**Field weeding robot**

**Who and why**
- Organic vegetable growers pay crews to weed by hand between plants. They want a self-driving robot that drives along a bed and removes single weeds without herbicide.
- We are a young company. Ten machines a year go to growers, and tools and sensors will change after each round of field visits.

**The bed**
- Two rows 400 mm apart; plants up to 200 mm wide and 150 mm high.
- Wheel paths beside the bed, 950 to 1,000 mm apart between centres; the middle of the bed may be driven on.
- Slopes up to 10°, soft soil.

**Weeding**
- Covers a strip 450 mm wide and passes over the crop.
- Removes weeds up to 50 mm across, cutting at least 15 mm deep.
- Leaves stems 40 mm or more from the weed's centre untouched.
- The tool end carries 1 kg, so other tools can be tried.
- Stones and roots: 50 N upward and 45 N sideways at the tool's tip, without damage.
- Worn cutters are changed in the field with hand tools.

**Driving and power**
- 0.75 m/s on level ground; stands safely on the slope.
- Can be pushed off the field with a flat battery.
- 24 V, 150 W on average, 4 hours a charge.

**Size, environment, safety**
- Within 1,200 mm each way, for a van.
- 50 kg at most; two people lift it.
- IP54; jolts of 3 g in transport.
- Emergency stop to ISO 13850, with a deliberate restart.

**Cost and making**
- €12,000 a machine for parts and shop work.
- Built by a small machine and sheet-metal shop that buys in plastics. No tool for any one piece may cost over €1,000. Two fitters assemble it with hand tools.

---

## What bed and soil ask

With rows at ±200 mm and plants 200 wide, low structure may stand only within 100 of the centreline or beyond 300. The parts add up to an estimated 57 kg, so I use 559 N for loads, not the 50 kg limit.

- Slope, with rolling resistance taken as 0.1: 559 × (sin 10° + 0.1 cos 10°) = 152 N. On two wheels of 140 radius that is 10.6 N m each.
- Soil resists with perhaps 0.1 to 0.3 MPa.
- Energy: 150 W × 4 h = 600 Wh.

## Choices that set the layout

| Choice | Taken | Rejected, and why |
|---|---|---|
| Wheels | Two driven, one castor between the rows | Four driven: two more gearmotors add 6.7 kg, and a stiff frame on four wheels rocks on rough ground |
| Frame | Aluminium slot profile, 1.46 kg/m | Welded steel tube 40 x 40 x 2: 13.8 kg against 8.5 over 5.8 m, and each moved sensor needs new holes |
| Arm | Delta, its three arm drives fixed to the frame | Gantry under the frame: 45 N at the soil, 0.875 m down, puts 39 N m on its carriage. Serial arm: a 1.7 kg elbow drive on a 345 link takes 5.7 N m of the shoulder's 12 |
| Cutter | Turning edges | A 60 mm stamp needs at least 0.1 MPa × 2,827 mm² = 283 N; the arm presses with 41 N |

## A triangle on three legs

Two side beams run at 60° from the front beam to a central spine. Two cross members carry the delta base. The underside is 875 above ground, which leaves height for the arm.

At 25 N m peak a wheel pushes with 25 / 0.14 = 179 N at the ground. Fore and aft the side gusset holds the leg. Its lower screw is 760 above the ground, so the leg bends there with 136 N m. The profile's section modulus is about 4,100 mm³, giving 33 MPa, low for 6063-T6. If that gusset carried the moment alone, its two screws, 70 apart, would each have to hold about 2 kN by friction; slip is to be tested.

## Driving with no support ahead of the axle

Each driven wheel has a bought 150 W, 50:1 right-angle gearmotor. The same unit, turned half round, serves both sides. It gives 15 N m continuously forward and 60 rpm, or 0.88 m/s. The 0.2 N m motor brake holds at least 10 N m at the wheel; a 10° slope asks 6.8. Its hand release latches, so the robot can be pushed, and a switch on the release then prevents a start.

Hard braking would lift the castor, at an estimated 14 N m a wheel. The driver therefore limits braking and reversing to 12 N m. At an emergency stop the motor brakes give up to 12.5 whatever the driver allows, so lifting has to be worked out for them too on the longer legs asked for below. Battery and arm stand behind the axle, which helps.

## An arm that reaches both rows

Upper arms are 345 long and forearms 570. The zone is 250 to each side and forward, but 150 back, because the castor swings behind it.

- At a side edge, cutting 20 deep, the near arm stands 20° below level. With the tip 180 above the soil it stands 14° above; the limit is 15°.
- The forearms lean at most asin(250/570) = 26°; the rod ends allow 35°.
- At that edge the near forearms carry 0.85 of a vertical load on a 339 lever: 0.29 N m per newton. Sideways I estimate up to 0.54.

A closed-loop stepper with a 20:1 planetary gearbox gives 1.3 × 20 × 0.92 = 24 N m at stall and 12 at 180°/s. Servos with strain-wave gears would play less, but three of them strain the cost aim. Ten arcminutes of gearbox play is 1 mm at the elbow, still to be measured.

Each shoulder shaft runs in two 6805 bearings. The 40 x 20 x 2 upper arm sees about 13 MPa through its screw holes at 24 N m. Forearms are 7 x 5 carbon tubes, in pairs 96 apart that keep the tool upright.

## Slitting round the weed

A rolled blade cuts a ring 60 across, and a winged share cuts the root inside it. Both are screwed on, since both wear. Point and edges, once worn, bear on about 60 mm², so they need 6 to 18 N. The cut should take up to 1.1 N m, an estimate to be measured in soil; the geared motor gives 1.2, and 2.4 at peak.

The spindle has two 6003 bearings with centres 17 apart. A 45 N side load at the tip puts 45 × 86 / 17 = 228 N on the lower one. An Oldham disc keeps that load out of the gearhead. The carrier's skirt stays 8 above the soil at 20 depth.

## Pieces for ten machines a year

| Pieces | Material | Process and what it asks |
|---|---|---|
| Beams, legs | 6063-T6 profile | Sawn; joints lie on the slots |
| Upper arms | 6063-T6 box section | Sawn; bores reamed through both walls |
| Gussets, plates, tray, straps, box base | 5052-H32 | Laser; simple bends |
| Wheel rims | DC01, 2 mm | Spun; open round shape |
| Hubs, bearing housings, tool body | 6061-T6 | Turned; bearing seats |
| Shoulder mounts, castor block, arm plugs | 6061-T6 | Milled; few set-ups |
| Shoulder shafts, spindle, castor axle | 303 stainless | Turned |
| Leg sockets; castor fork | S235; S355 | Laser-cut and welded; sockets bent, fork pin turned |
| Platform, blade carrier, motor covers, sensor housings | PA12 | Powder printed; no mould |
| Blade, share, coupling disc | Wear steel 450 HB | Laser; blade rolled, edges ground |
| Hood; box cover | ASA; PC | Vacuum formed; 3° draft |

Gearmotors, steppers, gearboxes, bearings, rod ends, tyres, cameras, drivers and battery are bought.

## Power and cables

The 24 V, 30 Ah pack holds 720 Wh. One box on the frame houses the electronics, with keyed sockets underneath. Wheel cables run down the backs of the legs. The tool's cable follows one upper arm and forearm, with a free loop at each joint.

Each front leg has a stop button. Either one opens two contactors in series through a safety relay, and the brakes close. Moving again takes a reset, then a start.

## Assembly and service

1. Load slot nuts; join spine, rear leg, beams, front legs and plates.
2. Slide each finished wheel drive onto its leg, add the tyres, then the castor.
3. Screw on the delta base with its three shoulders; add forearms, platform and tool.
4. Add sensors, box and battery; plug the battery in last.
5. Test, then fit the hood with six screws.

Two M4 screws free the blade and one M5 the share. The charge socket faces down, so charging needs no dismantling; changing the pack means removing the hood.

## Check against the brief

The model below still lacks the changes to castor, legs, tool and arm gearboxes asked for here, and they hold up its release.

| Target | Verdict |
|---|---|
| Ten a year, tools under €1,000, hand assembly | No injection moulds; forming tools and assembly time not costed. Quotes for those tools, and a trial build by two fitters with hand tools, must come before release |
| Changes after field visits | Met: brackets and sensors move along the slots, and six M5 screws free the platform together with its tool |
| 1,200 each way | Met: 1,062 wide, 1,017 long, 1,005 high, or 1,075 on the longer legs |
| 50 kg | **Missed**: about 57 kg. Four hours of battery, foam-filled tyres and braked drives cost the weight. Hood (about 3 kg) and pack (4.6 kg) must come off by hand before lifting, which leaves about 50, too near the limit; so the control box (about 5 kg) must come off too, its plugs marked, which leaves about 45, to be weighed. Does the buyer accept that? |
| Rows, plants and wheel paths | Met driving straight: 121 free outside each row's centre, 149 inside; wheels 970 apart. **Missed** in sharp turns and on reversing: the castor swings out to 159 from the middle, into the plants. Over the bed the controller bars reversing and limits turns, how far to be worked out; the robot then can't back away from an obstacle. For that, a castor that stays between the rows has to be designed |
| 450 strip, over a 150 crop | Met: 500, and 180 at the worst edge |
| 50 weed, 15 deep | Size met: 58 inside the blade, 20 deep; removal to be tested |
| Stems 40 away | **Missed** for tall plants: the tool's radius of 34 leaves 6 for aim, but the platform, about 90 above the soil, reaches out further than 40 and pushes taller stems. Tool and legs must both grow by 70, which lifts the platform to about 160. Platform and forearms then come level with the castor's fork and block, and an arm that strays behind its zone would strike them, so the new castor has to be designed with this; with more height, tipping and the braking limit have to be worked out again |
| 1 kg payload | Met: with platform and tool, about 5.7 N m of 12, and about 1 more for the arm's own weight |
| 50 N up | Held briefly: 14.5 N m of 24; damage to be tested |
| 45 N sideways | **Missed** at the worst place: an estimated 24.3 N m against 24, so the arm yields; damage to be tested. With up to 6.7 for weight it needs 31, so the gearboxes must go to 28:1 and bear 1.3 × 28 × 0.92 = 33 N m, to be proved by a pull at the tip, since the sideways load is estimated; the arm turns slower |
| Cutters changed in the field | Met: three screws |
| 0.75 m/s on the level | Met: 0.88 |
| 10° slope | Torque met: 10.6 of 15 N m forward, of 12 in reverse if the longer legs still allow that limit, both at a steady speed; brakes hold. Speed is held to 0.15 m/s above 5°. Grip on soft soil and tipping to be tested |
| Pushed with a flat battery | Latching releases provided; the force to push it on soft soil, against the gears, to be tested |
| 24 V, 150 W, 4 h | 600 of 720 Wh; average draw to be tested |
| IP54, 3 g | To be tested |
| Emergency stop | Circuit provided, to be tested. Two buttons, wired in series, stand on the front legs, since one on the right leg alone is out of reach from the left |
| €12,000 | Not costed: parts and shop hours have to be priced before release; served by stock profile, steppers, one drive for both sides and printed plastics |

design.py (build123d, millimetres) builds the pieces and their assembly, and ends with product, the parts list, where each made piece names the folder of its shop programs. Its other words: bodies: what moves as one, the first standing still; joins: how the copies of a body hold; joints: a tree, each at 0 in the pose drawn; loops: pins that close a linkage; couples: gears, screws, belts and cables; rolls: how it runs on the floor; cables: drawn only; order: each copy with the way it comes from, and how far; show: about six seconds of the product at work; along: threaded on before the wire is fixed; digs: goes into the ground; yearly: how many are made in a year; spec: the ratings, loads, sizes and flows of such a product; drives: what moves each axis; tools: tool points with their payload. Part 1 of 5:

FILE: design.py
"""Three-wheeled field weeding robot with a rotary delta arm. x runs across the rows, y from the drive wheels to the castor."""
import math
from collections import defaultdict
from functools import cache
from typing import NamedTuple

from build123d import *


UP, DOWN, RIGHT, LEFT, BACK, FRONT = (0, 0, 1), (0, 0, -1), (1, 0, 0), (-1, 0, 0), (0, 1, 0), (0, -1, 0)
ON, UNDER = (Align.CENTER, Align.CENTER, Align.MIN), (Align.CENTER, Align.CENTER, Align.MAX)
PITCH = {3: 0.5, 4: 0.7, 5: 0.8, 6: 1.0, 8: 1.25, 12: 1.75}
CLEAR = {3: 3.4, 4: 4.5, 5: 5.5, 6: 6.6, 8: 9}
ROOT3 = math.sqrt(3)
GRIP = 0.015  # a bearing's outer ring in its N7 seat
FLOAT = 0.2  # end play of a shaft between its bearings
LEAD_IN = 0.5
EDGE_BREAK = 0.3  # on cut edges that a hand meets, where the piece is too large to tumble


def sin(degrees):
    return math.sin(math.radians(degrees))


def cos(degrees):
    return math.cos(math.radians(degrees))


def tan(degrees):
    return math.tan(math.radians(degrees))


def turned(point, degrees):
    """A point turned about z."""
    x, y, *rest = point
    return (x * cos(degrees) - y * sin(degrees), x * sin(degrees) + y * cos(degrees), *rest)


def moved(points, out, by):
    return [tuple(Vector(p) + Vector(out) * by) for p in points]


def circle_of(count, across, z, first=45):
    return [turned((across / 2, 0, z), first + 360 * k / count) for k in range(count)]


def square_of(side, z, x=0, y=0):
    return [(x + i * side / 2, y + j * side / 2, z) for i, j in ((1, 1), (-1, 1), (-1, -1), (1, -1))]


class Holes(NamedTuple):
    """Like holes: their mouths, the way these look, size and depth. A tapped hole stands at its major diameter."""
    at: list
    out: tuple
    d: float
    depth: float
    kind: str = "drill"
    blind: bool = False
    sink: float = 0
    fine: float = 0

    @property
    def pitch(self):
        return self.fine or PITCH[self.d]

    @property
    def core(self):
        return 6.8 if (self.d, self.pitch) == (8, 1.25) else round(self.d - self.pitch, 2)

    @property
    def drilled(self):
        return self.depth + (3 * self.pitch if self.kind == "tap" and self.blind else 0)


class Round(NamedTuple):
    """A turned piece along z: where it starts, then (diameter, where that ends) outside and inside. Outer corners are chamfered."""
    start: float
    outside: list
    inside: list = []
    chamfer: float = 0.5

    @property
    def end(self):
        return self.outside[-1][1]

    def line(self, inside=False):
        """Corners (r, z) of the outside or the bore. A step with a third number is a cone that ends at that diameter."""
        steps, way, z, points = self.inside if inside else self.outside, -1 if inside else 1, self.start, []
        for k, (d, to, *cone) in enumerate(steps):
            last = cone[0] if cone else d
            before = way * (d - (steps[k - 1][2:] or steps[k - 1])[0]) / 2 if k else math.inf
            after = way * (last - steps[k + 1][0]) / 2 if k + 1 < len(steps) else math.inf
            a, b = (min(self.chamfer, rise * 0.6, (to - z) / 3) if rise > 0 and d and not cone else 0 for rise in (before, after))
            points += [(d / 2 - way * a, z), (d / 2, z + a), (last / 2, to - b), (last / 2 - way * b, to)]
            z = to
        return [p for k, p in enumerate(points) if not k or p != points[k - 1]]


class Connector(NamedTuple):
    """A keyed round socket and its angled plug: the thread in the panel, that of the coupling nut, the nut's size, and how far below and behind the socket the lead leaves."""
    panel: int
    barrel: int
    nut: int
    drop: int
    reach: int

    @property
    def flat(self):
        """How far the flat on the panel thread lies from its axis."""
        return self.panel / 2 - 1

    @property
    def across(self):
        """Across the flats of its flange and its lock nut."""
        return round(1.2 * self.panel)


# ---- Slot profile 40 x 40, slot 8 ----
PROFILE, PROFILE_R, SLOT_W, SLOT_LIP, CORE_D = 40, 4, 8.2, 3, 6.8
SLOT_HALF, SLOT_FLOOR, PROFILE_WALL = 8.9, 6.5, 1.8  # chamber, core and walls
HALF = PROFILE / 2
NUT_L, NUT_W, NUT_TOP, NUT_LOW, NUT_BALL, NUT_BALL_X = 20, 13.5, -2.4, -10.3, 4, 7  # roll-in slot nut, from the profile's face

# ---- Frame ----
LEG_X, REAR_Y = 375, 620
FRAME_LOW = 875
FRAME_TOP, BEAM_Z = FRAME_LOW + PROFILE, FRAME_LOW + HALF
FRONT_BEAM, FRONT_LEG, REAR_LEG = 870, 675, 625
SIDE_X, SIDE_BEAM, SIDE_MITRES, CROSS_MITRES = 410, 780, (30, -60), (30, -30)  # side beams run at 60 degrees from the front beam to the spine
DELTA_Y, CROSS_GAP = 260, 70  # cross members carry the delta base
CROSS_Y = (DELTA_Y - CROSS_GAP, DELTA_Y + CROSS_GAP)
SPINE_FROM, SPINE = CROSS_Y[1] + HALF, 385
PLATE = 4


def on_side(run):
    """The point of the right side beam's centre line that lies so far from its front end."""
    return (SIDE_X - run * cos(60), HALF + run * sin(60))


CROSS = [2 * (SIDE_X - HALF / sin(60) - (y - HALF) / ROOT3) for y in CROSS_Y]

# gusset: x runs inward from the leg's axis, y up from the beam's underside
GUSSET = [(-22, PROFILE), (-22, -179), (18, -179), (127, 10), (127, PROFILE)]
GUSSET_LEG = [(0, -15 - 72 * k) for k in range(3)]
GUSSET_BEAM = [(50 * k, HALF) for k in range(3)]
BRACE_R, BRACE_DROP, BRACE_FROM, BRACE_TO, BRACE_FLANGE = 5, 140, 26, 105, 58  # side gusset
BRACE_LEG, BRACE_RUNS = (-45, -115), (32, 70)
BRACKET, BRACKET_W, BRACKET_HOLE = 40, 36, 23  # die-cast corner bracket of the profile system

CORNER_PLATE = [(265, -18), (430, -18), (430, 20), (240, 349), (165, 349), (165, 311), (228, 258), (265, 138)]
CORNER_WINDOW = [(283, 64), (359, 64), (283, 196)]
CORNER_FRONT, CORNER_SIDE, CORNER_CROSS = [(300, 0), (LEG_X, 0)], [on_side(80), on_side(270)], [(262, CROSS_Y[0]), (182, CROSS_Y[1])]
CORNER_FOOT, TRAY_FOOT = (284, 45), (155, 363)  # the control box stands on the corner plates and the tray
# The spine carries the rear leg's moment between brackets at its front end and the two plates round the side beams' tips
APEX_PLATE, APEX_SPINE, APEX_SIDE = [(62, 645), (16, 732)], [(0, 665), (0, 715)], [on_side(740)]
WASHER = (8.4, 16, 1.6)  # ISO 7089 M8

BATTERY, BATTERY_Y = (260, 150, 75), 455
STRAP_X, STRAP_W, STRAP_T, STRAP_R, STRAP_FOOT = 70, 30, 1.5, 1.5, 20
STRAP_HOLE_Y = BATTERY[1] / 2 + 14
FOAM_T, FOAM_SET = 3, 2  # closed-cell foam, free and squeezed
TRAY = [(138, 312), (138, 351), (226, 351), (226, 374), (74, 638)]  # right half of the battery tray
TRAY_CROSS, TRAY_SIDE = [(-120, CROSS_Y[1]), (120, CROSS_Y[1])], [on_side(run) for run in (420, 640, 700)]
TRAY_SPINE = [(0, SPINE_FROM + 18), (0, REAR_Y - 50), (0, REAR_Y)]
TRAY_WINDOW = (220, 116)
STRAP_BOLTS = [(x, BATTERY_Y + y) for x in (-STRAP_X, STRAP_X) for y in (-STRAP_HOLE_Y, STRAP_HOLE_Y)]
ANGLE, ANGLE_T, ANGLE_L, ANGLE_X = 25, 3, 60, BATTERY[0] / 2 + 1  # an angle at each end of the pack
ANGLE_HOLES = Holes([(15, y, ANGLE_T) for y in (-18, 18)], UP, CLEAR[5], ANGLE_T)
ANGLE_BOLTS = [(s * (ANGLE_X + x), BATTERY_Y + y) for s in (-1, 1) for x, y, _ in ANGLE_HOLES.at]
TRAY_STUD_HOLES = Holes([(x, y, PLATE) for x, y in STRAP_BOLTS + ANGLE_BOLTS], UP, 5, PLATE)  # self-clinching studs M5
BATTERY_SOCKET, BATTERY_PLUG_TURN, CHARGE_SOCKET = (55, 25), -30, (-55, 0)  # both look down through the tray's window

# ---- Hood and rim: an equilateral triangle with round corners ----
HOOD_Y, RIM_IN, RIM_R, RIM_T = 279, 313, 32, 2  # centre, distance to each side, corner radius, sheet
RIM_LOW, RIM_H, RIM_RETURN = 890, 80, 100  # the front band wraps round both corners and meets the rear one
RIM_FLAT = 2 * ROOT3 * (RIM_IN - RIM_R)
HOOD_LOW, HOOD_H, HOOD_FILLET, HOOD_DRAFT = 958, 47, 28, 3
HOOD_SHEET, HOOD_WALL, HOOD_GAP = 3, 2.4, 2  # the gap holds an elastic bead, since the hood grows more than the rim in the sun
RIM_BOLT_X, RIM_BOLT_Z = 230, (911, 930)
HOOD_BRACKET, HOOD_RAMP = (35, 12, 70), 45  # the mitred top leads the rim in
LEDGE_D, LEDGE_L, LEDGE_OUT = 4, 16, 4  # the rim rests on four pins while its screws go in
LEDGE_Z = RIM_LOW - LEDGE_D / 2
HOOD_BRACKET_LEDGE = Holes([(12.5, LEDGE_Z - FRAME_LOW, HOOD_BRACKET[1])], UP, LEDGE_D, HOOD_BRACKET[1], "ream")
HOOD_BRACKET_TAPS = Holes([(0, z - FRAME_LOW, HOOD_BRACKET[1]) for z in RIM_BOLT_Z], UP, 8, HOOD_BRACKET[1], "tap")
HOOD_BRACKET_HOLE = Holes([(0, HALF, HOOD_BRACKET[1])], UP, CLEAR[8], HOOD_BRACKET[1], sink=18)
STAY_RUN, STAY_T, STAY_W, STAY_DROP, STAY_TAIL, STAY_BOLT_Z = 745, 3, 30, 38, 15, 901
STAY_REACH = RIM_IN - RIM_T - (HALF + SIDE_X * ROOT3 - HOOD_Y) / 2
STAY_HOLE = Holes([(STAY_REACH, 0, STAY_BOLT_Z - FRAME_TOP)], RIGHT, 8.7, STAY_T)  # self-clinching nut M6
STAY_LEDGE = Holes([(STAY_REACH, 0, LEDGE_Z - FRAME_TOP)], RIGHT, LEDGE_D, STAY_T, "ream")
RIM_STAY_AT = on_side(STAY_RUN)[0] * -cos(60) + (on_side(STAY_RUN)[1] - HOOD_Y) * sin(60)
RIM_NOTCH, RIM_NOTCH_REACH = (50, 12), (RIM_IN + (HOOD_Y - DELTA_Y) * sin(30)) / cos(30)  # over the raised arms 1 and 3

# ---- Wheel drive: x outward along the axle from the leg's axis, the motor on the -y side ----
AXLE_Z, WHEEL_X = 140, 110
TYRE_D, TYRE_W, LUGS, LUG_H, LUG_W, LUG_SWEEP = 2 * AXLE_Z, 92, 14, 11, 13, 38
GEAR_X, MOTOR_Y = -17, -58
CASE_D, CASE_IN, CASE_OUT, CASE_FLAT, CASE_FILLET, CASE_EDGE = 84, -46, 24, 41, 12, 6
NOSE_ROOT, NOSE_TIP, NOSE_END = 80, 50, 84
PAD_Z, PAD_HALF, PAD_BOLTS = 54, 24, 24
DECK_Z, DECK, DECK_R, BARREL_LOW = 30, 58, 8, -36  # the motor stands on the deck of the hypoid stage's barrel
BARREL_FRONT, BARREL_OUT = MOTOR_Y - DECK / 2, GEAR_X + DECK / 2
BARREL = [(0, BARREL_LOW), (0, DECK_Z), (BARREL_FRONT, DECK_Z), (BARREL_FRONT, 5), (MOTOR_Y, BARREL_LOW)]
NEMA_BOLTS, NEMA_PILOT, NEMA, MOTOR_FLANGE = 47.14, 38.1, 57, 5  # NEMA 23 face
PAIR, COVER_BOLT_Z = 12, (13, 123)
CASE_PAD_TAPS = Holes(square_of(PAD_BOLTS, PAD_Z), UP, 6, 16, "tap", True)
CASE_COVER_TAPS = Holes([(GEAR_X + s * PAIR / 2, BARREL_FRONT, COVER_BOLT_Z[0]) for s in (-1, 1)], FRONT, 4, 10, "tap", True)
CASE_PORTS = Holes([(GEAR_X + s * PAIR / 2, CASE_FLAT, 0) for s in (-1, 1)], BACK, 4, 8, "tap")
LAY_Y, HYPOID_RATIO, HELICAL_RATIO = -42, 10, 5
MOTOR_TOP, BRAKE_TOP, ENCODER_TOP = 114, 136, 147
RELEASE_Z, RELEASE_REACH, RELEASE_WINDOW = 125, 33, (28, 20)  # the brake's hand release, and its window toward the tyre
RELEASE_SWITCH = (7, 13)  # the lever holds this sealed switch closed only while the brake is free to act
BOOT_AT, BOOT_WAY, BOOT_D, BOOT_L = (-21, 8, ENCODER_TOP - 6), (0, cos(45), sin(45)), 13, 14  # the lead's way out, from the motor's axis
COVER, COVER_R, COVER_WALL, COVER_LOW, COVER_TOP = 74, 25, 3, -24, 153
COVER_STAY_W, COVER_STAY_T = 24, (COVER - DECK) / 2 - COVER_WALL
COVER_BOLTS = [(s * PAIR / 2, z) for z in COVER_BOLT_Z for s in (-1, 1)]
COVER_STAY_HOLES = Holes([(x, z, COVER_STAY_T) for x, z in COVER_BOLTS[:2]], UP, CLEAR[4], COVER_STAY_T)
COVER_STAY_TAPS = Holes([(x, z, COVER_STAY_T) for x, z in COVER_BOLTS[2:]], UP, 4, COVER_STAY_T, "tap")

AXLE_D, HUB_X, AXLE_END = 25, 86, 118  # the hub is clamped on the step from 25 to 17
AXLE_CAP_D, AXLE_CAP_T = 32, 6
AXLE_TAP = Holes([(0, 0, AXLE_END)], UP, 8, 20, "tap", True)
HUB_KEY = (102, 17, 5, 22)  # DIN 6885: middle, shaft, width, length
KEY_SEAT, KEY_WAY = {5: 3}, {5: 2.3}
RIM_SHEET, RIM_SEAT, RIM_LIP, RIM_DEPTH, RIM_BORE, RIM_PCD = 2, 101.6, 124, 33, 36.4, 56  # 4 inch split rim
RIM_BEND, RIM_FLARE, HUB_FLANGE, BEAD_GRIP = 5, 78, 12, 1.2
RIM_HOLES = Holes(circle_of(4, RIM_PCD, 0), UP, CLEAR[6], RIM_SHEET)
HUB = Round(HUB_X, [(36, WHEEL_X - RIM_SHEET - HUB_FLANGE), (72, WHEEL_X - RIM_SHEET), (36, AXLE_END + 1)], [(17, AXLE_END + 1)])
HUB_TAPS = Holes(circle_of(4, RIM_PCD, WHEEL_X - RIM_SHEET), UP, 6, HUB_FLANGE, "tap")

FOOT_T, SOCKET_T, SOCKET_IN, SOCKET_H, SOCKET_BACK = 6, 4, 40.6, 170, 18
SOCKET_LOW, SOCKET_BOLT_Z = AXLE_Z + PAD_Z + FOOT_T, (314, 352)
FOOT = (SOCKET_IN + 2 * SOCKET_T, 2 * PAD_HALF)
FOOT_HOLES = Holes(square_of(PAD_BOLTS, FOOT_T), UP, CLEAR[6], FOOT_T, sink=13.5)

# ---- Castor: from the rear leg's axis ----
BLOCK_W, BLOCK_FRONT, BLOCK_BACK, BLOCK_LOW, BLOCK_H, BLOCK_R = 86, -26, 80, 240, 74, 3
SWIVEL_Y, TRAIL, CASTOR_D, CASTOR_W = 52, 55, 208, 76
POCKET, POCKET_DEPTH, POCKET_RELIEF = 40.4, BLOCK_LOW + BLOCK_H - (FRAME_LOW - REAR_LEG), 12
POCKET_DRAIN = 20  # through floor and retainer: it opens all four slots of the leg
SWIVEL_SEAT, SWIVEL_DEPTH, SWIVEL_NUT_ROOM = 32, 52, 28
BLOCK_BOLT_Z = (22, 58)
BLOCK_FRONT_HOLES = Holes([(0, BLOCK_FRONT, z) for z in BLOCK_BOLT_Z], FRONT, CLEAR[8], 8)
BLOCK_SIDE_HOLES = [Holes([(s * BLOCK_W / 2, 0, z) for z in BLOCK_BOLT_Z], (s, 0, 0), CLEAR[8], 24) for s in (-1, 1)]
BLOCK_RELIEFS = Holes(square_of(33, BLOCK_H), UP, POCKET_RELIEF, POCKET_DEPTH, "flat", True)
BLOCK_LIGHTENING = Holes([(x, 38, BLOCK_H) for x in (-29, 29)], UP, 20, 56, "flat", True)  # under the cap
CAP_BOLTS = [(x, y) for x in (-32, 32) for y in (12, 68)]
RETAINER_BOLTS = [(x, y) for x, y, _ in square_of(36, 0, 0, SWIVEL_Y)]
BLOCK_TOP_TAPS = Holes([(x, y, BLOCK_H) for x, y in CAP_BOLTS], UP, 6, 8.5, "tap", True)
BLOCK_LOW_TAPS = Holes([(x, y, 0) for x, y in RETAINER_BOLTS], DOWN, 5, 11, "tap", True)
CAP_T, CAP_FRONT, RETAINER_BORE = 3, 0, 26
SWIVEL_SPACER = Round(0, [(31.9, SWIVEL_DEPTH - 18)], [(27, SWIVEL_DEPTH - 18)])
FORK_T, FORK_IN, FORK_TOP, FORK_CROWN, FORK_EYE, CROWN_T = 4, 86, 232, 70, 16, 6
FORK_DROP = FORK_TOP - CASTOR_D / 2
PIN_RISE = BLOCK_LOW - FORK_TOP
SWIVEL_PIN = Round(-CROWN_T, [(13.8, 0), (20, PIN_RISE), (15, PIN_RISE + SWIVEL_DEPTH + FLOAT), (12, PIN_RISE + SWIVEL_DEPTH + 18)])
CASTOR_HUB = Round(-30, [(36, -RIM_SHEET - HUB_FLANGE), (72, -RIM_SHEET), (36, 30)], [(28 - GRIP, -22), (24, 22), (28 - GRIP, 30)])
CASTOR_HUB_TAPS = Holes(circle_of(4, RIM_PCD, -RIM_SHEET), UP, 6, HUB_FLANGE, "tap")
CASTOR_AXLE = Round(-FORK_IN / 2 + 0.1, [(12, FORK_IN / 2 - 0.1)])
CASTOR_AXLE_TAPS = [Holes([(0, 0, s * CASTOR_AXLE.end)], (0, 0, s), 8, 15, "tap", True) for s in (-1, 1)]
SPACER_L = CASTOR_AXLE.end - CASTOR_HUB.end - FLOAT / 2
CASTOR_SPACER = Round(0, [(16, SPACER_L)], [(12.2, SPACER_L)], 0.3)

# ---- Delta arm: x outward from a shoulder's axis, y along it, the drive on the -y side ----
SHOULDER_Z, SHOULDER_R, UPPER_ARM, FOREARM, ROD_GAP, PLATFORM_R = 782, 85, 345, 570, 96, 60
AZIMUTHS, PLATFORM_AT = (0, 240, 120), (-159, 389, 127)
ARM_UP, ARM_DOWN, STOP_UP, STOP_DOWN = 15, 85, 16, 87  # degrees from level: the controller's range, and the buffer on the mount
ARM_H, ARM_W, ARM_WALL, ARM_TAIL, ARM_NOSE = 40, 20, 2, 44, 22
HUB_PCD, HUB_SPIGOT, ELBOW_BORE = 34, 24, 8
ARM_BORES = [Holes([(x, ARM_W / 2, 0)], BACK, d, ARM_W, "ream") for x, d in ((0, HUB_SPIGOT), (UPPER_ARM, ELBOW_BORE))]
ARM_HOLES = Holes([(x, ARM_W / 2, z) for x, z, _ in circle_of(4, HUB_PCD, 0)], BACK, CLEAR[5], ARM_W)
PLUG = (50, ARM_H - 2 * ARM_WALL - 0.4, ARM_W - 2 * ARM_WALL - 0.1)  # keeps the tube from being crushed
PLUG_HOLES = Holes(circle_of(4, HUB_PCD, PLUG[2]), UP, CLEAR[5], PLUG[2])
PLUG_BORE = Holes([(0, 0, PLUG[2])], UP, HUB_SPIGOT + 0.25, PLUG[2])
BASE_T = 8
BASE = [turned(p, a) for a in (0, 120, 240) for p in ((152, -88), (152, 30))]
BASE_BOLTS = [[(-8, -CROSS_GAP), (138, -CROSS_GAP)], [(-85, CROSS_GAP), (85, CROSS_GAP)]]  # where a key passes between the drives
MOUNT_Y, MOUNT_T, MOUNT_W, MOUNT_TOP = -52, 10, 80, FRAME_LOW - BASE_T - SHOULDER_Z
MOUNT_BOLTS, MOUNT_DOWELS, HOUSING_SPIGOT, HOUSING_STEP, HOUSING_REGISTER = (-28, 0, 28), (-14, 14), 44, 3, 3.3
# A round dowel places each mount and a diamond pin clocks it. The pin's lands look across the line between the two, so their distance may stray by 0.08.
DOWEL_D, DOWEL_L, DOWEL_IN, DIAMOND_D, DIAMOND_LAND, DIAMOND_ANGLE = 5, 16, 9, 4.96, 1.2, 60
DIAMOND_SHANK, DIAMOND_TIGHT, DIAMOND_SUNK = 6, 0.02, 0.2  # its p6 shank is wider than the base's hole, which shuts it in
BUFFER_D, BUFFER_PIN, BUFFER_PIN_L, HOME_X, HOME_Z, HOME_L = 22, 12, 60, 55, 40, 60
BUFFER_AT = turned(((ARM_H + BUFFER_D) / 2 / cos((STOP_UP + STOP_DOWN) / 2), 0), 90 + (STOP_UP - STOP_DOWN) / 2)
# Just past ARM_UP each arm meets a rubber bumper under the beam that it crosses: how far from the delta's axis, and how high
BUMPER_D, BUMPER_STUD = 25, 10
BUMPERS = {"Front bumper": (DELTA_Y / cos(30), 10), "Side bumper": (SIDE_X - (DELTA_Y - HALF) / ROOT3, 17)}
MOUNT_HOLES = Holes(square_of(NEMA_BOLTS, MOUNT_T), UP, CLEAR[5], MOUNT_T)
MOUNT_PIN_HOLE = Holes([(-BUFFER_AT[0], BUFFER_AT[1], MOUNT_T)], UP, BUFFER_PIN, MOUNT_T, "ream")
MOUNT_TAPS = Holes([(x, MOUNT_TOP, MOUNT_T / 2) for x in MOUNT_BOLTS], BACK, 5, 14, "tap", True)
MOUNT_DOWEL_HOLES = [Holes([(-x, MOUNT_TOP, MOUNT_T / 2)], BACK, d, DOWEL_IN + 1, "ream", True) for x, d in zip(MOUNT_DOWELS, (DOWEL_D, DIAMOND_SHANK))]
BASE_HOLES, BASE_DOWELS = ([turned((SHOULDER_R + x, MOUNT_Y + MOUNT_T / 2, BASE_T), a) for a in AZIMUTHS for x in xs] for xs in (MOUNT_BOLTS, MOUNT_DOWELS))
BASE_DRILLING = [Holes(BASE_HOLES, UP, CLEAR[5], BASE_T, sink=11.3), Holes(BASE_DOWELS, UP, DOWEL_D, BASE_T, "ream"),
                 Holes([turned((SHOULDER_R + HOME_X, 0, BASE_T), a) for a in AZIMUTHS], UP, 8, BASE_T, "tap", fine=1.0),
                 Holes([(x, y, BASE_T) for row in BASE_BOLTS for x, y in row], UP, CLEAR[8], BASE_T)]
BASE_WINDOW = 110
HOUSING_FACE, HOUSING_FLANGE, HOUSING_END = MOUNT_Y + MOUNT_T, -36, -19
HOUSING_START = HOUSING_FACE - HOUSING_STEP
HOUSING = Round(HOUSING_START, [(HOUSING_SPIGOT - 0.04, HOUSING_FACE), (MOUNT_W, HOUSING_FLANGE), (48, HOUSING_END)], [(37 - GRIP, HOUSING_START + 7), (34, HOUSING_END - 7), (37 - GRIP, HOUSING_END)])
HOUSING_HOLES = Holes(square_of(NEMA_BOLTS, HOUSING_FLANGE), UP, CLEAR[5], HOUSING_FLANGE - HOUSING_FACE)
SHOULDER_SHAFT = Round(-48.5, [(25, HOUSING_END), (28, HOUSING_END + 1), (44, -ARM_W / 2), (HUB_SPIGOT - 0.04, ARM_W / 2 - 0.5)], [(14, ARM_W / 2 - 0.5)])
SHAFT_TAPS = Holes(circle_of(4, HUB_PCD, -ARM_W / 2), UP, 5, 8, "tap")
CLIP_GROOVE, CLIP_GROOVE_W, CLIP_T = 23.9, 1.3, 1.2  # DIN 471 for a 25 shaft
REDUCER_L, REDUCER_RATIO, STEPPER_L, BRAKE_L, ENCODER_L = 48, 20, 56, 20, 12
ARM_PLUG_AT = (0, MOUNT_Y - REDUCER_L - STEPPER_L - BRAKE_L / 2, 38)

BALL_D, BALL_W, BALL_NECK, EYE_D, EYE_W, EYE_L = 12.7, 16, 7, 18, 4.5, 27  # M5 rod end
BALL_TILT = 35  # either side of square
ROD_D, ROD_BORE, LOCK_D, LOCK_T = 7, 5, 24, 3
INSERT_NECK, INSERT_COLLAR = EYE_L + LOCK_T + 3, EYE_L + LOCK_T + 5
ROD_INSERT = Round(EYE_L - 10, [(5, INSERT_NECK), (ROD_D, INSERT_COLLAR), (ROD_BORE - 0.1, INSERT_COLLAR + 14)], chamfer=0.5)
INSERT_THREAD = INSERT_NECK - 1.6
LOCK_WHEEL = Round(0, [(LOCK_D, LOCK_T)])
LOCK_TAP = Holes([(0, 0, LOCK_T)], UP, 5, LOCK_T, "tap")
BALL_SEAT = (ROD_GAP - BALL_W) / 2
STUD_GAP = 0.3  # between the two spigots in the tube, whose width strays by 0.2: both shoulders seat first
ELBOW_STUD = Round(STUD_GAP / 2, [(ELBOW_BORE - 0.03, ARM_W / 2), (12, ARM_W / 2 + 3), (12, BALL_SEAT, BALL_NECK)], [(5.1, BALL_SEAT)], 0.3)
LUG_HALF, PLATFORM_T = 32, 12
WRIST_CONE = Round(LUG_HALF, [(10, LUG_HALF + 4), (10, BALL_SEAT, BALL_NECK)], [(5.1, BALL_SEAT)], 0.3)
PLATFORM = [turned(p, a) for a in (0, 120, 240) for p in ((42, -50), (44, -LUG_HALF), (67, -LUG_HALF), (67, LUG_HALF), (44, LUG_HALF), (42, 50))]

# ---- Tool: from the platform's middle ----
TOOL_MOTOR_D, TOOL_MOTOR_TOP, TOOL_FACE, TOOL_NOSE, TOOL_END = 32, 37, -23, -53, -65
TOOL_PILOT, TOOL_SHAFT, TOOL_FLATS, TOOL_SHAFT_END = 16, 8, 6, -43  # the gearmotor's pilot, and its shaft with two flats
TOOL_WALL, TOOL_SEAT, TOOL_SPACER_L = TOOL_FACE - 3, -33, 7  # two 6003 bearings and their spacer lie between a shoulder and a circlip
TOOL_BEARINGS = (TOOL_SEAT - 10, TOOL_SEAT - 20 - TOOL_SPACER_L)
TOOL_BODY = Round(TOOL_END, [(44, TOOL_NOSE), (56, -PLATFORM_T / 2), (38, -3)], [(35 - GRIP, TOOL_SEAT), (33, TOOL_WALL), (TOOL_PILOT, TOOL_FACE), (TOOL_MOTOR_D + 0.3, -3)])
TOOL_BODY_TAPS = Holes(circle_of(3, 46, -PLATFORM_T / 2, 60), UP, 4, 15, "tap", True)
TOOL_MOTOR_HOLES = Holes(circle_of(4, 26, TOOL_FACE), UP, CLEAR[3], TOOL_FACE - TOOL_WALL)
TOOL_SPACER = Round(0, [(34.9, TOOL_SPACER_L)], [(30, TOOL_SPACER_L)], 0.3)
BODY_CLIP_SEAT, BODY_CLIP_T = (37, TOOL_BEARINGS[1] - 1.6, 1.6), 1.5  # DIN 472 for a 35 bore
SPINDLE_CLIP_SEAT, SPINDLE_CLIP_T = (16.2, TOOL_SEAT, 1.1), 1  # DIN 471 for a 17 shaft
# An Oldham disc slides one way on the shaft's flats and the other way on the spindle's two dogs, so the gearhead carries torque only
DISC_D, DISC_T, DISC_HOLE, DISC_NOTCH, DOG_W, DOG_H = 19, 3, (TOOL_FLATS + 0.2, TOOL_SHAFT + 1.2), 5.1, 5, 2.7
DISC_Z = TOOL_WALL - 0.3 - DISC_T
CARRIER_TOP, CARRIER_FLOOR, CARRIER_LOW, CARRIER_HUB, CARRIER_D, CARRIER_PIN_Z, SPINDLE_D = TOOL_NOSE - 1, TOOL_END - 1, -76, -80, 68, -71, 14
CARRIER = Round(CARRIER_HUB, [(22, CARRIER_LOW), (CARRIER_D, CARRIER_TOP)], [(SPINDLE_D + 0.2, CARRIER_FLOOR), (TOOL_BODY.outside[0][0] + 2, CARRIER_TOP)])
SKIRT_FROM, SKIRT_TO, SKIRT_LOW, SKIRT_T, SKIRT_LAND, SKIRT_BEVEL, SKIRT_RAMP = 278, 380, -92, 2.5, 1, 4, 10
DRAIN_AT, DRAIN_W = 270, 4
SPINDLE = Round(-93, [(SPINDLE_D, CARRIER_FLOOR), (22, TOOL_BEARINGS[1]), (17, DISC_Z + DOG_H)], [(0, TOOL_SHAFT_END - 2), (12, DISC_Z + DOG_H)])
SPINDLE_PIN = Holes([(0, SPINDLE_D / 2, CARRIER_PIN_Z)], BACK, 3, SPINDLE_D, "ream")
CROSS_PIN_L, CROSS_PIN_WALL, CROSS_PIN_SLIT = 24, 0.6, 0.3  # ISO 8752 spring pin, as it sits in the spindle
# The hoe turns clockwise, seen from above. Blade and share cut at CUT_Z, and all that follows their edges rises clear of the cut.
CUT_Z, BLADE_D, BLADE_T, BLADE_FROM, BLADE_HEEL, BLADE_TO = -120, 60, 1, 150, 262, 340
BLADE_TOP, BLADE_RELIEF, BLADE_TAIL, BLADE_WAIST, BLADE_BEVEL, EDGE_LAND = -60, 4, 8, (292, -95), 25, 0.4  # its top stands in a slot of the carrier
BLADE_R, BLADE_BOLTS = (BLADE_D - BLADE_T) / 2, (172, 236)
BLADE_HOLES = [Holes([turned((BLADE_D / 2, 0, CARRIER_PIN_Z), a)], turned(RIGHT, a), CLEAR[4], 2 * BLADE_T) for a in BLADE_BOLTS]
# The share has a centring point and two opposite wings, whose side forces cancel
SHARE_T, SHARE_R, SHARE_TOP, SHARE_HEAD, SHARE_STEM, SHARE_POINT = 4, 27, CARRIER_HUB - 1, 13, 7, 4
WING_FROM, WING_ROOT, WING_TIP, WING_RELIEF, WING_RAKE = 7, 5, 2.5, 12, 50
SPINDLE_TAP = Holes([(0, -SHARE_T / 2, (SHARE_TOP + SPINDLE.start) / 2)], BACK, 5, (SPINDLE_D - SHARE_T) / 2, "tap")
TOOL_CABLE, ARM_TIES, ROD_TIES = 4, (70, UPPER_ARM - 70), (FOREARM - 90, 130)

# ---- Sensors and stop button ----
POST, POST_H = 35, 80
POST_BOLTS = [(x, z) for x in (-12.5, 12.5) for z in (-49, -73)]
POST_CROSS = Holes([(POST / 2, 0, -BRACKET_HOLE)], RIGHT, 8, POST, "tap")
POST_TAPS = Holes([(x, -POST / 2, z) for x, z in POST_BOLTS], FRONT, 4, 10, "tap", True)
HOLDER_T, SHELF_T, CAMERA, CAMERA_Y, CAMERA_BOLT_X = 8, 6, (76, 30, 20), -10, 29
SENSOR_BOX, SENSOR_Y, SENSOR_LID, RANGE_SENSOR, RANGE_Y = (38, 40, 27), -2, 3, (26, 9, 23), -15
SENSOR_BOLTS, SENSOR_CABLE_Z, ROW_CAMERA_Z, ROW_CAMERA_D = [(-14, 11), (14, 11)], -18, -44, 18
LAMP_X, LAMP_BAR, LAMPS, LAMP_Z, LAMP_LEGS = -128, (78, 8, 30), (-8, 0), 4, (-1.27, 1.27)
STOP_Z, STOP_X, STOP_BOLT_Z = 755, 24, (-33, 40)
STOP_BOX = [(0, -44), (9, -44), (44, -15), (44, 15), (9, 53), (0, 53)]
STOP_PANEL, STOP_BACK, STOP_WALL, STOP_BORE = 6, 50, 3, 34
STOP_HOLE, STOP_KEY = 22.3, (3.2, 13)  # 22 mm panel hole to IEC 60947-5-1, with its key notch
STOP_FRONT, STOP_PANEL_BOLTS, STOP_GRIP = STOP_PANEL - HALF, [(9, -19), (22, 24)], 8  # the panel is screwed on from inside
STOP_ROOM, STOP_ROOM_DEPTH = [(3, -27), (25, -27), (41, -13), (41, 13), (23, 33), (3, 33)], 30
STOP_LID_BOLTS, STOP_CABLE, GROMMET_HOLE = [(8, -35), (8, 42)], (11, 0), 10
BUTTONS, BUTTON_D, BUTTON_L = {"Reset button": (28, -10), "Start button": (28, 11)}, 12, 20  # in the rear lid

# ---- Control box: from the middle of its base plate's top ----
BOX_Y, BOX_FOOT_H, BOX_EAR = 167, 8, 28
BOX_Z = FRAME_TOP + PLATE + BOX_FOOT_H + PLATE
BOX_ROOM, BOX_FLANGE, BOX_H, BOX_R, BOX_DRAFT = (506, 316), 16, 63, 16, 3
BOX_SHEET, BOX_WALL, BOX_LIP = 3, 2, 2.1
# Each cover screw is tightened on a sleeve that passes through gasket and flange; only the foam presses the flange against the washer, with about 1 MPa.
SLEEVE, COVER_WASHER = (4.2, 6, FOAM_SET + BOX_LIP), (4.3, 12, 1)  # ISO 7093 M4
BOX_BOLTS = [(x, s * (BOX_ROOM[1] / 2 + 10)) for s in (-1, 1) for x in (-228, -76, 76, 228)] + [(s * (BOX_ROOM[0] / 2 + 10), y) for s in (-1, 1) for y in (-70, 70)]
BOX_COVER_HOLES = Holes([(x, y, BOX_LIP) for x, y in BOX_BOLTS], UP, SLEEVE[1] + 1, BOX_LIP)  # with room for the cover to grow
# Every lead from outside ends in a plug under the box. The sockets stand in a row behind the front beam, the battery's further back, with a finger's room, about 16, round each coupling nut.
# Each sits in a D-hole, which points its key and so its plug straight back, and is drawn onto its seal by a lock nut inside.
CONNECTORS = {"Signal": Connector(16, 12, 15, 30, 30), "Motor": Connector(20, 17, 22, 34, 42), "Camera": Connector(20, 17, 22, 34, 42), "Power": Connector(25, 23, 28, 32, 40)}
PORT_Y, PORT_THREAD, PORT_FLANGE, PORT_END, PORT_NUT, PANEL_PITCH = -112, 8, 4, 14, 3, 1.5
PORTS = {**{name: (kind, x, PORT_Y) for name, kind, x in (
    ("left wheel", "Motor", -238), ("arm 2", "Motor", -199), ("left range", "Signal", -163), ("lamps", "Signal", -131), ("tool", "Signal", -99),
    ("homes", "Signal", -67), ("arm 3", "Motor", -31), ("arm 1", "Motor", 8), ("down camera", "Camera", 47),
    ("stop", "Signal", 127), ("right wheel", "Motor", 163), ("row camera", "Camera", 202), ("right range", "Signal", 238))}, "battery": ("Power", 178, 75)}
DRIVER_Y, DRIVER_STRIP = -48, 5
UNITS = {"Arm driver": ((118, 66, 34), [(x, DRIVER_Y) for x in (-185, -60, 65)]), "Wheel driver": ((104, 66, 34), [(186, DRIVER_Y)]), "Computer": ((80, 100, 30), [(-207, 98)]),
         "Converter": ((78, 46, 22), [(-104, 124)]), "Contactor": ((46, 72, 34), [(124, 32), (124, 112)]), "Fuse": ((46, 100, 20), [(220, 55)]), "Precharge resistor": ((72, 30, 16), [(200, 132)])}
USB_X, USB_Z, USB_PLUG = (-22, 22), 16, (16, 35, 8)  # the cameras' plugs lie flat, in the computer's front end
RELAY, RELAY_AT = (114.5, 99, 22.5), (-20, 75)  # a 22.5 mm rail module lying on its side, and the middle of its back
RAIL_W, RAIL_CROWN, RAIL_DEPTH, RAIL_IN, RAIL_L = 35, 27, 7.5, 3, 36  # TS 35 to IEC 60715, standing upright
RAIL_BOLTS, END_CLAMP = [(-14, y) for y in (-11, 11)], (30, 45, 9.5)
ISOLATOR_AT, ISOLATOR_HOLE, ISOLATOR_SEAL, EAR, EAR_HOLE = (89, PORT_Y), 22.3, 0.8, 13, 5
VENT_AT, VENT_D, VENT_HEAD, VENT_NUT = (-42, 115), 12, (17, 6), 15  # the box breathes through a membrane as it warms and cools
BOARD, BOARD_R, BOARD_AT, BOARD_RISE = (120, 92, 1.6), 3, (-104, 45), 8
BOARD_BOLTS = [(x * (BOARD[0] / 2 - 5), y * (BOARD[1] / 2 - 5)) for x in (-1, 1) for y in (-1, 1)]
SOCKETS = {"arm 2": (-40, 39), "arm 3": (-22, 39), "arm 1": (-4, 39), "wheels": (12, 39), "start": (24, 39), "stop": (38, 39),
           "left range": (-38, 27), "lamps": (-24, 27), "home 3": (-10, 27), "home 2": (4, 27), "home 1": (18, 27), "right range": (32, 27),
           "tool": (52, 23), "tool supply": (52, 6), "contactor": (52, -7), "supply": (52, -22), "computer": (-52, -26)}


def ears(name):
    """The two fixing holes of a unit, at the ends of its longer side."""
    w, d, _ = UNITS[name][0]
    return [(s * (w / 2 - EAR_HOLE), 0) if w > d else (0, s * (d / 2 - EAR_HOLE)) for s in (-1, 1)]


def unit_case(name):
    """A unit's plan between its ears."""
    w, d, _ = UNITS[name][0]
    return (w - 2 * EAR, d) if w > d else (w, d - 2 * EAR)


UNIT_BOLTS = [(x + u, y + v) for name, (_, places) in UNITS.items() for x, y in places for u, v in ears(name)] + [(RELAY_AT[0] + x, RELAY_AT[1] + y) for x, y in RAIL_BOLTS]
BOARD_STUDS = [(BOARD_AT[0] + x, BOARD_AT[1] + y) for x, y in BOARD_BOLTS]
# Inside the gasket only self-clinching studs, the sealed sockets, the sealed isolator and the vent pass through the plate.
BOX_DRILLING = [Holes([(x, y, 0) for x, y in BOX_BOLTS], UP, 4, PLATE, "tap"),
                Holes([(x, y, 0) for x, y in UNIT_BOLTS], UP, 4, PLATE), Holes([(x, y, 0) for x, y in BOARD_STUDS], UP, 3, PLATE)]


# ======== Features ========
def facing(at, out=UP, x=None):
    """A place whose z looks the given way."""
    return Location(Plane(at, x_dir=x, z_dir=out))


def drill(*sets):
    """Cuts sets of holes in the part that is being built."""
    for holes in sets:
        with Locations(*[facing(p, holes.out) for p in holes.at]):
            Cylinder(holes.d / 2, holes.depth, align=UNDER, mode=Mode.SUBTRACT)
            if holes.kind == "tap" and holes.blind:
                Cylinder(holes.core / 2, holes.drilled, align=UNDER, mode=Mode.SUBTRACT)
            if holes.sink:
                Cone(0, holes.sink / 2, holes.sink / 2, align=UNDER, mode=Mode.SUBTRACT)


def rod(d, z0, z1, at=(0, 0), mode=Mode.ADD):
    """An upright cylinder between two heights."""
    with Locations((*at, min(z0, z1))):
        Cylinder(d / 2, abs(z1 - z0), align=ON, mode=mode)


def block(x0, x1, y0, y1, z0, z1, mode=Mode.ADD):
    with Locations(((x0 + x1) / 2, (y0 + y1) / 2, (z0 + z1) / 2)):
        Box(abs(x1 - x0), abs(y1 - y0), abs(z1 - z0), mode=mode)


def seat(d, depth, at, out=UP, lead=LEAD_IN):
    """A bore with a lead-in chamfer."""
    with Locations(facing(at, out)):
        Cylinder(d / 2, depth, align=UNDER, mode=Mode.SUBTRACT)
        Cone(d / 2, d / 2 + lead, lead, align=UNDER, mode=Mode.SUBTRACT)


def outline(points, radius=0, plane=Plane.XY, holes=()):
    """A sketch through corners, rounded, with round holes (diameter, centres)."""
    if sum(a[0] * b[1] - a[1] * b[0] for a, b in zip(points, [*points[1:], points[0]])) < 0:
        points = points[::-1]
    with BuildSketch(plane) as sketch:
        Polygon(*points, align=None)
        if radius:
            fillet(sketch.vertices(), radius)
        for d, centres in holes:
            with Locations(*centres):
                Circle(d / 2, mode=Mode.SUBTRACT)
    return sketch.sketch


def oblong(w, h, radius, z=0, at=(0, 0), holes=()):
    return outline([(x, y) for x, y in ((at[0] + i * w / 2, at[1] + j * h / 2) for i, j in ((1, 1), (-1, 1), (-1, -1), (1, -1)))], radius, Plane.XY.offset(z), holes)


def half_section(shape):
    """The sketch that a Round is revolved from."""
    bore = shape.line(True) if shape.inside else [(0, shape.start), (0, shape.end)]
    points = shape.line() + bore[::-1]
    return outline([p for k, p in enumerate(points) if p != points[k - 1]], plane=Plane.XZ)


def keyway(bore, width, z0, z1):
    """A DIN 6885 keyway on the +x side of a bore."""
    block(0, bore / 2 + KEY_WAY[width], -width / 2, width / 2, z0, z1, Mode.SUBTRACT)


# ======== Frame ========
def profile_corners():
    """Outline and voids of the slot profile, as corners (x, y, radius)."""
    lip, knee = HALF - SLOT_LIP, SLOT_HALF + 1.3
    slot = [(SLOT_W / 2, HALF, 0.5), (SLOT_W / 2, lip, 0.5), (SLOT_HALF, lip, 0.5), (SLOT_HALF, knee, 0.5), (SLOT_FLOOR - 1.3, SLOT_FLOOR, 0.5)]
    side = [(HALF, HALF, PROFILE_R), *slot, *[(-x, y, r) for x, y, r in slot[::-1]]]
    near, far = SLOT_HALF + PROFILE_WALL, HALF - PROFILE_WALL
    void = [(near, near, 0.5), (far, near, 0.5), (far, far, PROFILE_R - PROFILE_WALL), (near, far, 0.5)]
    return [turned(p, a) for a in range(0, 360, 90) for p in side], [[turned(p, a) for p in void] for a in range(0, 360, 90)]


@cache
def profile_section():
    outer, voids = profile_corners()
    with BuildSketch() as sketch:
        for corners, mode in [(outer, Mode.ADD)] + [(void, Mode.SUBTRACT) for void in voids]:
            with BuildSketch(mode=mode) as loop:
                Polygon(*[p[:2] for p in corners], align=None)
                for radius in {p[2] for p in corners}:
                    fillet([v for v in loop.vertices() if any(r == radius and math.dist((x, y), (v.X, v.Y)) < 1e-6 for x, y, r in corners)], radius)
        Circle(CORE_D / 2, mode=Mode.SUBTRACT)
    return sketch.sketch


def beam(start, end, first=0, last=0):
    """A length of slot profile along x, with its mitres."""
    with BuildPart() as part:
        extrude(Plane.YZ.offset(start - PROFILE) * profile_section(), end - start + 2 * PROFILE)
        split(bisect_by=Plane((start, 0, 0), z_dir=(1, -tan(first), 0)), keep=Keep.TOP)
        split(bisect_by=Plane((end, 0, 0), z_dir=(1, -tan(last), 0)), keep=Keep.BOTTOM)
    return part.part


def open_ended(profile):
    """A beam whose square ends lie open to the hand: their outline is broken."""
    with BuildPart() as part:
        add(profile)
        chamfer([edge for end in part.faces().filter_by(Axis.X) for edge in end.outer_wire().edges()], EDGE_BREAK)
    return part.part


def make_front_beam():
    return open_ended(beam(-FRONT_BEAM / 2, FRONT_BEAM / 2))


def make_side_beam():
    return beam(0, SIDE_BEAM, *SIDE_MITRES)


def make_front_cross_member():
    return beam(-CROSS[0] / 2, CROSS[0] / 2, *CROSS_MITRES)


def make_rear_cross_member():
    return beam(-CROSS[1] / 2, CROSS[1] / 2, *CROSS_MITRES)


def make_spine():
    return open_ended(beam(0, SPINE))


def leg(length):
    with BuildPart() as part:
        extrude(profile_section(), -length)
    return part.part


def make_front_leg():
    return leg(FRONT_LEG)


def make_rear_leg():
    return leg(REAR_LEG)


def gusset_blank():
    return outline(GUSSET, 4, holes=[(CLEAR[8], GUSSET_LEG + GUSSET_BEAM)])


def make_gusset():
    with BuildPart() as part:
        extrude(gusset_blank(), PLATE)
    return part.part


def bent(line, thickness, radius, plane):
    """The section of a bent strip, from the corners of its middle line."""
    with BuildLine() as path:
        FilletPolyline(*line, radius=radius + thickness / 2)
    left, right = (path.wire().offset_2d(thickness / 2, side=side, closed=False) for side in (Side.LEFT, Side.RIGHT))
    ends = [Edge.make_line(p, min((right @ 0, right @ 1), key=lambda q: (q - p).length)) for p in (left @ 0, left @ 1)]
    with BuildSketch(plane) as sketch:
        make_face([*left.edges(), *right.edges(), *ends])
    return sketch.sketch


BRACE_KNEE = -PLATE - BRACE_R
BRACE = [(-PLATE / 2, BRACE_KNEE - 1), (-PLATE / 2, -PLATE / 2), (BRACE_FLANGE, -PLATE / 2)]
BRACE_WEB = [(BRACE_FROM, BRACE_KNEE), (BRACE_FROM, BRACE_KNEE - 6), (-18, BRACE_KNEE - 6), (-18, -BRACE_DROP), (18, -BRACE_DROP), (BRACE_TO, BRACE_KNEE - 14), (BRACE_TO, BRACE_KNEE)]
BRACE_BOLTS = [(on_side(run)[0] - LEG_X + HALF, on_side(run)[1]) for run in BRACE_RUNS]


def make_right_side_gusset():
    """Its web lies on the leg's inner face, its flange under the side beam."""
    with BuildPart() as part:
        extrude(bent(BRACE, PLATE, BRACE_R, Plane.XZ.offset(-BRACE_TO)), BRACE_TO - BRACE_FROM, dir=FRONT)
        extrude(outline(BRACE_WEB, plane=Plane.YZ, holes=[(CLEAR[8], [(0, z) for z in BRACE_LEG])]), PLATE, dir=LEFT)
        drill(Holes([(x, y, 0) for x, y in BRACE_BOLTS], UP, CLEAR[8], PLATE))
    return part.part


def make_left_side_gusset():
    with BuildPart() as part:
        add(mirror(make_right_side_gusset(), Plane.YZ, mode=Mode.PRIVATE))
    return part.part


def corner_plate_blank():
    with BuildSketch() as sketch:
        add(outline(CORNER_PLATE, 6, holes=[(CLEAR[8], CORNER_FRONT + CORNER_SIDE + CORNER_CROSS), (CLEAR[6], [CORNER_FOOT])]))
        add(outline(CORNER_WINDOW, 8), mode=Mode.SUBTRACT)
    return sketch.sketch


def make_corner_plate():
    with BuildPart() as part:
        extrude(corner_plate_blank(), PLATE)
    return part.part


def apex_plate_blank():
    return outline(APEX_PLATE + [(-x, y) for x, y in APEX_PLATE[::-1]], 4, holes=[(CLEAR[8], APEX_SPINE + [(s * x, y) for x, y in APEX_SIDE for s in (-1, 1)])])


def make_apex_plate():
    with BuildPart() as part:
        extrude(apex_plate_blank(), PLATE)
    return part.part


def battery_tray_blank():
    bolts = [*TRAY_CROSS, *TRAY_SPINE, *[(s * x, y) for x, y in TRAY_SIDE for s in (-1, 1)]]
    with BuildSketch() as sketch:
        add(outline(TRAY + [(-x, y) for x, y in TRAY[::-1]], 5, holes=[(CLEAR[8], bolts), (CLEAR[6], [(s * TRAY_FOOT[0], TRAY_FOOT[1]) for s in (-1, 1)])]))
        add(oblong(*TRAY_WINDOW, 15, at=(0, BATTERY_Y)), mode=Mode.SUBTRACT)
    return sketch.sketch


def make_battery_tray():
    with BuildPart() as part:
        extrude(battery_tray_blank(), PLATE)
        drill(TRAY_STUD_HOLES)
    return part.part

STRAP_SIDE, STRAP_TOP = BATTERY[1] / 2 + 0.6 + STRAP_T / 2, BATTERY[2] + FOAM_SET + STRAP_T / 2
STRAP = [(-STRAP_SIDE - STRAP_FOOT, STRAP_T / 2), (-STRAP_SIDE, STRAP_T / 2), (-STRAP_SIDE, STRAP_TOP), (STRAP_SIDE, STRAP_TOP), (STRAP_SIDE, STRAP_T / 2), (STRAP_SIDE + STRAP_FOOT, STRAP_T / 2)]


def make_battery_strap():
    with BuildPart() as part:
        extrude(bent(STRAP, STRAP_T, STRAP_R, Plane.YZ), STRAP_W / 2, both=True)
        drill(Holes([(0, s * STRAP_HOLE_Y, STRAP_T) for s in (-1, 1)], UP, CLEAR[5], STRAP_T))
    return part.part


def make_battery_stop():
    with BuildPart() as part:
        extrude(outline([(0, 0), (ANGLE, 0), (ANGLE, ANGLE_T), (ANGLE_T, ANGLE_T), (ANGLE_T, ANGLE), (0, ANGLE)], plane=Plane.XZ), ANGLE_L / 2, both=True)
        drill(ANGLE_HOLES)
    return part.part


def strap_pad_blank():
    return oblong(STRAP_W, BATTERY[1] - 10, 2)


def make_strap_pad():
    with BuildPart() as part:
        extrude(strap_pad_blank(), FOAM_T)
    return part.part


# ======== Hood ========
def triangle(inset, z=0):
    """The hood's plan, so far inside the rim's outer face."""
    return outline([turned((0, 2 * (RIM_IN - inset)), a) for a in (0, 120, 240)], RIM_R - inset, Plane.XY.offset(z))


def hood_form(grow, low=0):
    """The hood's inside, grown by a wall."""
    high = HOOD_H - HOOD_WALL + grow
    with BuildPart() as part:
        extrude(triangle(-HOOD_GAP - grow + low * tan(HOOD_DRAFT), low), high - low, taper=HOOD_DRAFT)
        fillet(part.edges().group_by(Axis.Z)[-1], HOOD_FILLET - HOOD_WALL + grow)
    return part.part


def make_hood():
    shell, room = hood_form(HOOD_WALL), hood_form(0, -1)
    with BuildPart() as part:
        add(shell)
        add(room, mode=Mode.SUBTRACT)
    return part.part


def make_hood_bead():
    lap = RIM_LOW + RIM_H - HOOD_LOW
    with BuildPart() as part:
        extrude(triangle(-HOOD_GAP), lap, taper=HOOD_DRAFT)
        extrude(triangle(0), lap, mode=Mode.SUBTRACT)
    return part.part


# the middle of the rim's sheet: the triangle's sharp corners, and the two seams
APEX, LEFT_CORNER, RIGHT_CORNER = (turned((0, 2 * RIM_IN - RIM_T), a) for a in (0, 120, 240))
SEAM = turned((RIM_IN - RIM_T / 2, RIM_RETURN - RIM_FLAT / 2), 30)
FRONT_RIM, REAR_RIM = [(-SEAM[0], SEAM[1]), LEFT_CORNER, RIGHT_CORNER, SEAM], [SEAM, APEX, (-SEAM[0], SEAM[1])]


def front_rim_band():
    with BuildPart() as part:
        extrude(bent(FRONT_RIM, RIM_T, RIM_R - RIM_T, Plane.XY), RIM_H, dir=UP)
        drill(Holes([(s * RIM_BOLT_X, -RIM_IN, z - RIM_LOW) for s in (-1, 1) for z in RIM_BOLT_Z], FRONT, CLEAR[8], RIM_T))
    return part.part


def rear_rim_band():
    x, y = turned((RIM_IN, RIM_STAY_AT), 30)
    with BuildPart() as part:
        extrude(bent(REAR_RIM, RIM_T, RIM_R - RIM_T, Plane.XY), RIM_H, dir=UP)
        drill(*[Holes([(s * x, y, STAY_BOLT_Z - RIM_LOW)], (s * cos(30), sin(30), 0), 7, RIM_T) for s in (-1, 1)])
        for azimuth in AZIMUTHS[::2]:
            crossing = Vector(turned((RIM_NOTCH_REACH, 0), azimuth)) + Vector(0, DELTA_Y - HOOD_Y)
            side = Plane(crossing, x_dir=turned(BACK, azimuth + 30), z_dir=turned(RIGHT, azimuth + 30))
            extrude(side * oblong(RIM_NOTCH[0], 2 * RIM_NOTCH[1], 6), 2 * RIM_T, both=True, mode=Mode.SUBTRACT)
    return part.part


def deburred(band):
    """A rim band with its long edges and notches broken on both faces; the ends stay square for the weld."""
    with BuildPart() as part:
        add(band)
        holes = [edge for face in part.faces() for wire in face.inner_wires() for edge in wire.edges()]
        chamfer([edge for edge in part.edges() if edge not in holes and round(edge.length, 2) not in (RIM_H, RIM_T)], EDGE_BREAK)
    return part.part


def make_front_rim():
    return deburred(front_rim_band())


def make_rear_rim():
    return deburred(rear_rim_band())


def make_hood_bracket():
    wide, thick, long = HOOD_BRACKET
    ramp = thick / 2 * tan(HOOD_RAMP)
    with BuildPart() as part:
        extrude(outline([(0, 0), (long + ramp, 0), (long - ramp, thick), (0, thick)], plane=Plane.YZ), wide / 2, both=True)
        drill(HOOD_BRACKET_TAPS, HOOD_BRACKET_HOLE, HOOD_BRACKET_LEDGE)
    return part.part


STAY = [(-STAY_TAIL, STAY_T / 2), (STAY_REACH - STAY_T / 2, STAY_T / 2), (STAY_REACH - STAY_T / 2, STAY_T - STAY_DROP)]


def make_rim_stay():
    with BuildPart() as part:
        extrude(bent(STAY, STAY_T, STAY_T, Plane.XZ), STAY_W / 2, both=True)
        drill(Holes([(0, 0, STAY_T)], UP, CLEAR[8], STAY_T), STAY_HOLE, STAY_LEDGE)
    return part.part


# ======== Wheel drive ========
def key_seat(key):
    middle, shaft, width, length = key
    with BuildSketch(Plane.YZ.offset(shaft / 2 - KEY_SEAT[width])) as sketch:
        with Locations((0, middle)):
            SlotOverall(length, width, rotation=90)
    return sketch.sketch


def axle_cap_blank():
    with BuildSketch() as sketch:
        Circle(AXLE_CAP_D / 2)
        Circle(CLEAR[8] / 2, mode=Mode.SUBTRACT)
    return sketch.sketch


def make_axle_cap():
    with BuildPart() as part:
        extrude(axle_cap_blank(), AXLE_CAP_T)
    return part.part


def make_wheel_hub():
    with BuildPart() as part:
        revolve(half_section(HUB))
        keyway(HUB_KEY[1], HUB_KEY[2], HUB.start, HUB.end)
        drill(HUB_TAPS)
    return part.part


RIM_WALL = (RIM_SEAT - RIM_SHEET) / 2
RIM_LINE = [(RIM_BORE / 2, RIM_SHEET / 2), (RIM_WALL, RIM_SHEET / 2), (RIM_WALL, RIM_DEPTH - (RIM_LIP / 2 - RIM_WALL) / tan(RIM_FLARE)), (RIM_LIP / 2, RIM_DEPTH)]


def make_rim_half():
    with BuildPart() as part:
        revolve(bent(RIM_LINE, RIM_SHEET, RIM_BEND, Plane.XZ))
        drill(RIM_HOLES._replace(out=DOWN))
    return part.part


def make_motor_cover():
    """A sleeve over motor and barrel, open below and toward the leg; the motor's lead slips into the notch in its top."""
    at, room = (GEAR_X, MOTOR_Y), COVER - 2 * COVER_WALL
    with BuildPart() as part:
        extrude(oblong(COVER, COVER, COVER_R, COVER_LOW, at), COVER_TOP - COVER_LOW)
        fillet(part.edges().group_by(Axis.Z)[-1], 3)
        extrude(oblong(room, room, COVER_R - COVER_WALL, COVER_LOW, at), COVER_TOP - COVER_WALL - COVER_LOW, mode=Mode.SUBTRACT)
        block(-FOOT[0] / 2 - 1, COVER, -PAD_HALF - 6, 0, COVER_LOW, COVER_TOP, Mode.SUBTRACT)
        block(CASE_IN - 0.8, COVER, -CASE_D / 2 - 0.8, 0, COVER_LOW, PAD_Z + 0.8, Mode.SUBTRACT)
        extrude(oblong(BOOT_D + 2, 40, 4, BRAKE_TOP, (GEAR_X + BOOT_AT[0], MOTOR_Y + BOOT_AT[1] + 18)), COVER_TOP - BRAKE_TOP, mode=Mode.SUBTRACT)
        block(GEAR_X + BOOT_AT[0], 0, -PAD_HALF - 6, 0, BRAKE_TOP, COVER_TOP, Mode.SUBTRACT)
        extrude(Plane.YZ.offset(GEAR_X) * oblong(*RELEASE_WINDOW, 5, at=(MOTOR_Y, RELEASE_Z)), COVER, dir=RIGHT, mode=Mode.SUBTRACT)
        drill(Holes([(GEAR_X + x, MOTOR_Y - COVER / 2, z) for x, z in COVER_BOLTS], FRONT, CLEAR[4], COVER_WALL))
    return part.part


def cover_stay_blank():
    """It stands on the gear case's barrel and backs the cover's front."""
    low, high = COVER_BOLT_Z
    with BuildSketch() as sketch:
        with Locations((0, (low + high) / 2)):
            RectangleRounded(COVER_STAY_W, high - low + 16, 3)
            RectangleRounded(COVER_STAY_W - 10, high - low - 18, 4, mode=Mode.SUBTRACT)
    return sketch.sketch


def make_cover_stay():
    with BuildPart() as part:
        extrude(cover_stay_blank(), COVER_STAY_T)
        drill(COVER_STAY_HOLES, COVER_STAY_TAPS)
    return part.part


SOCKET_MID = (SOCKET_IN + SOCKET_T) / 2
SOCKET = [(-SOCKET_MID, SOCKET_BACK), (-SOCKET_MID, -HALF - SOCKET_T / 2), (SOCKET_MID, -HALF - SOCKET_T / 2), (SOCKET_MID, SOCKET_BACK)]


def make_leg_socket():
    heights = [z - SOCKET_LOW for z in SOCKET_BOLT_Z]
    with BuildPart() as part:
        extrude(bent(SOCKET, SOCKET_T, PROFILE_R, Plane.XY), SOCKET_H, dir=UP)
        drill(Holes([(0, -PAD_HALF, z) for z in heights], FRONT, CLEAR[8], SOCKET_T), Holes([(FOOT[0] / 2, 0, z) for z in heights], RIGHT, CLEAR[8], FOOT[0]))
    return part.part


def socket_foot_blank():
    return oblong(*FOOT, 4)
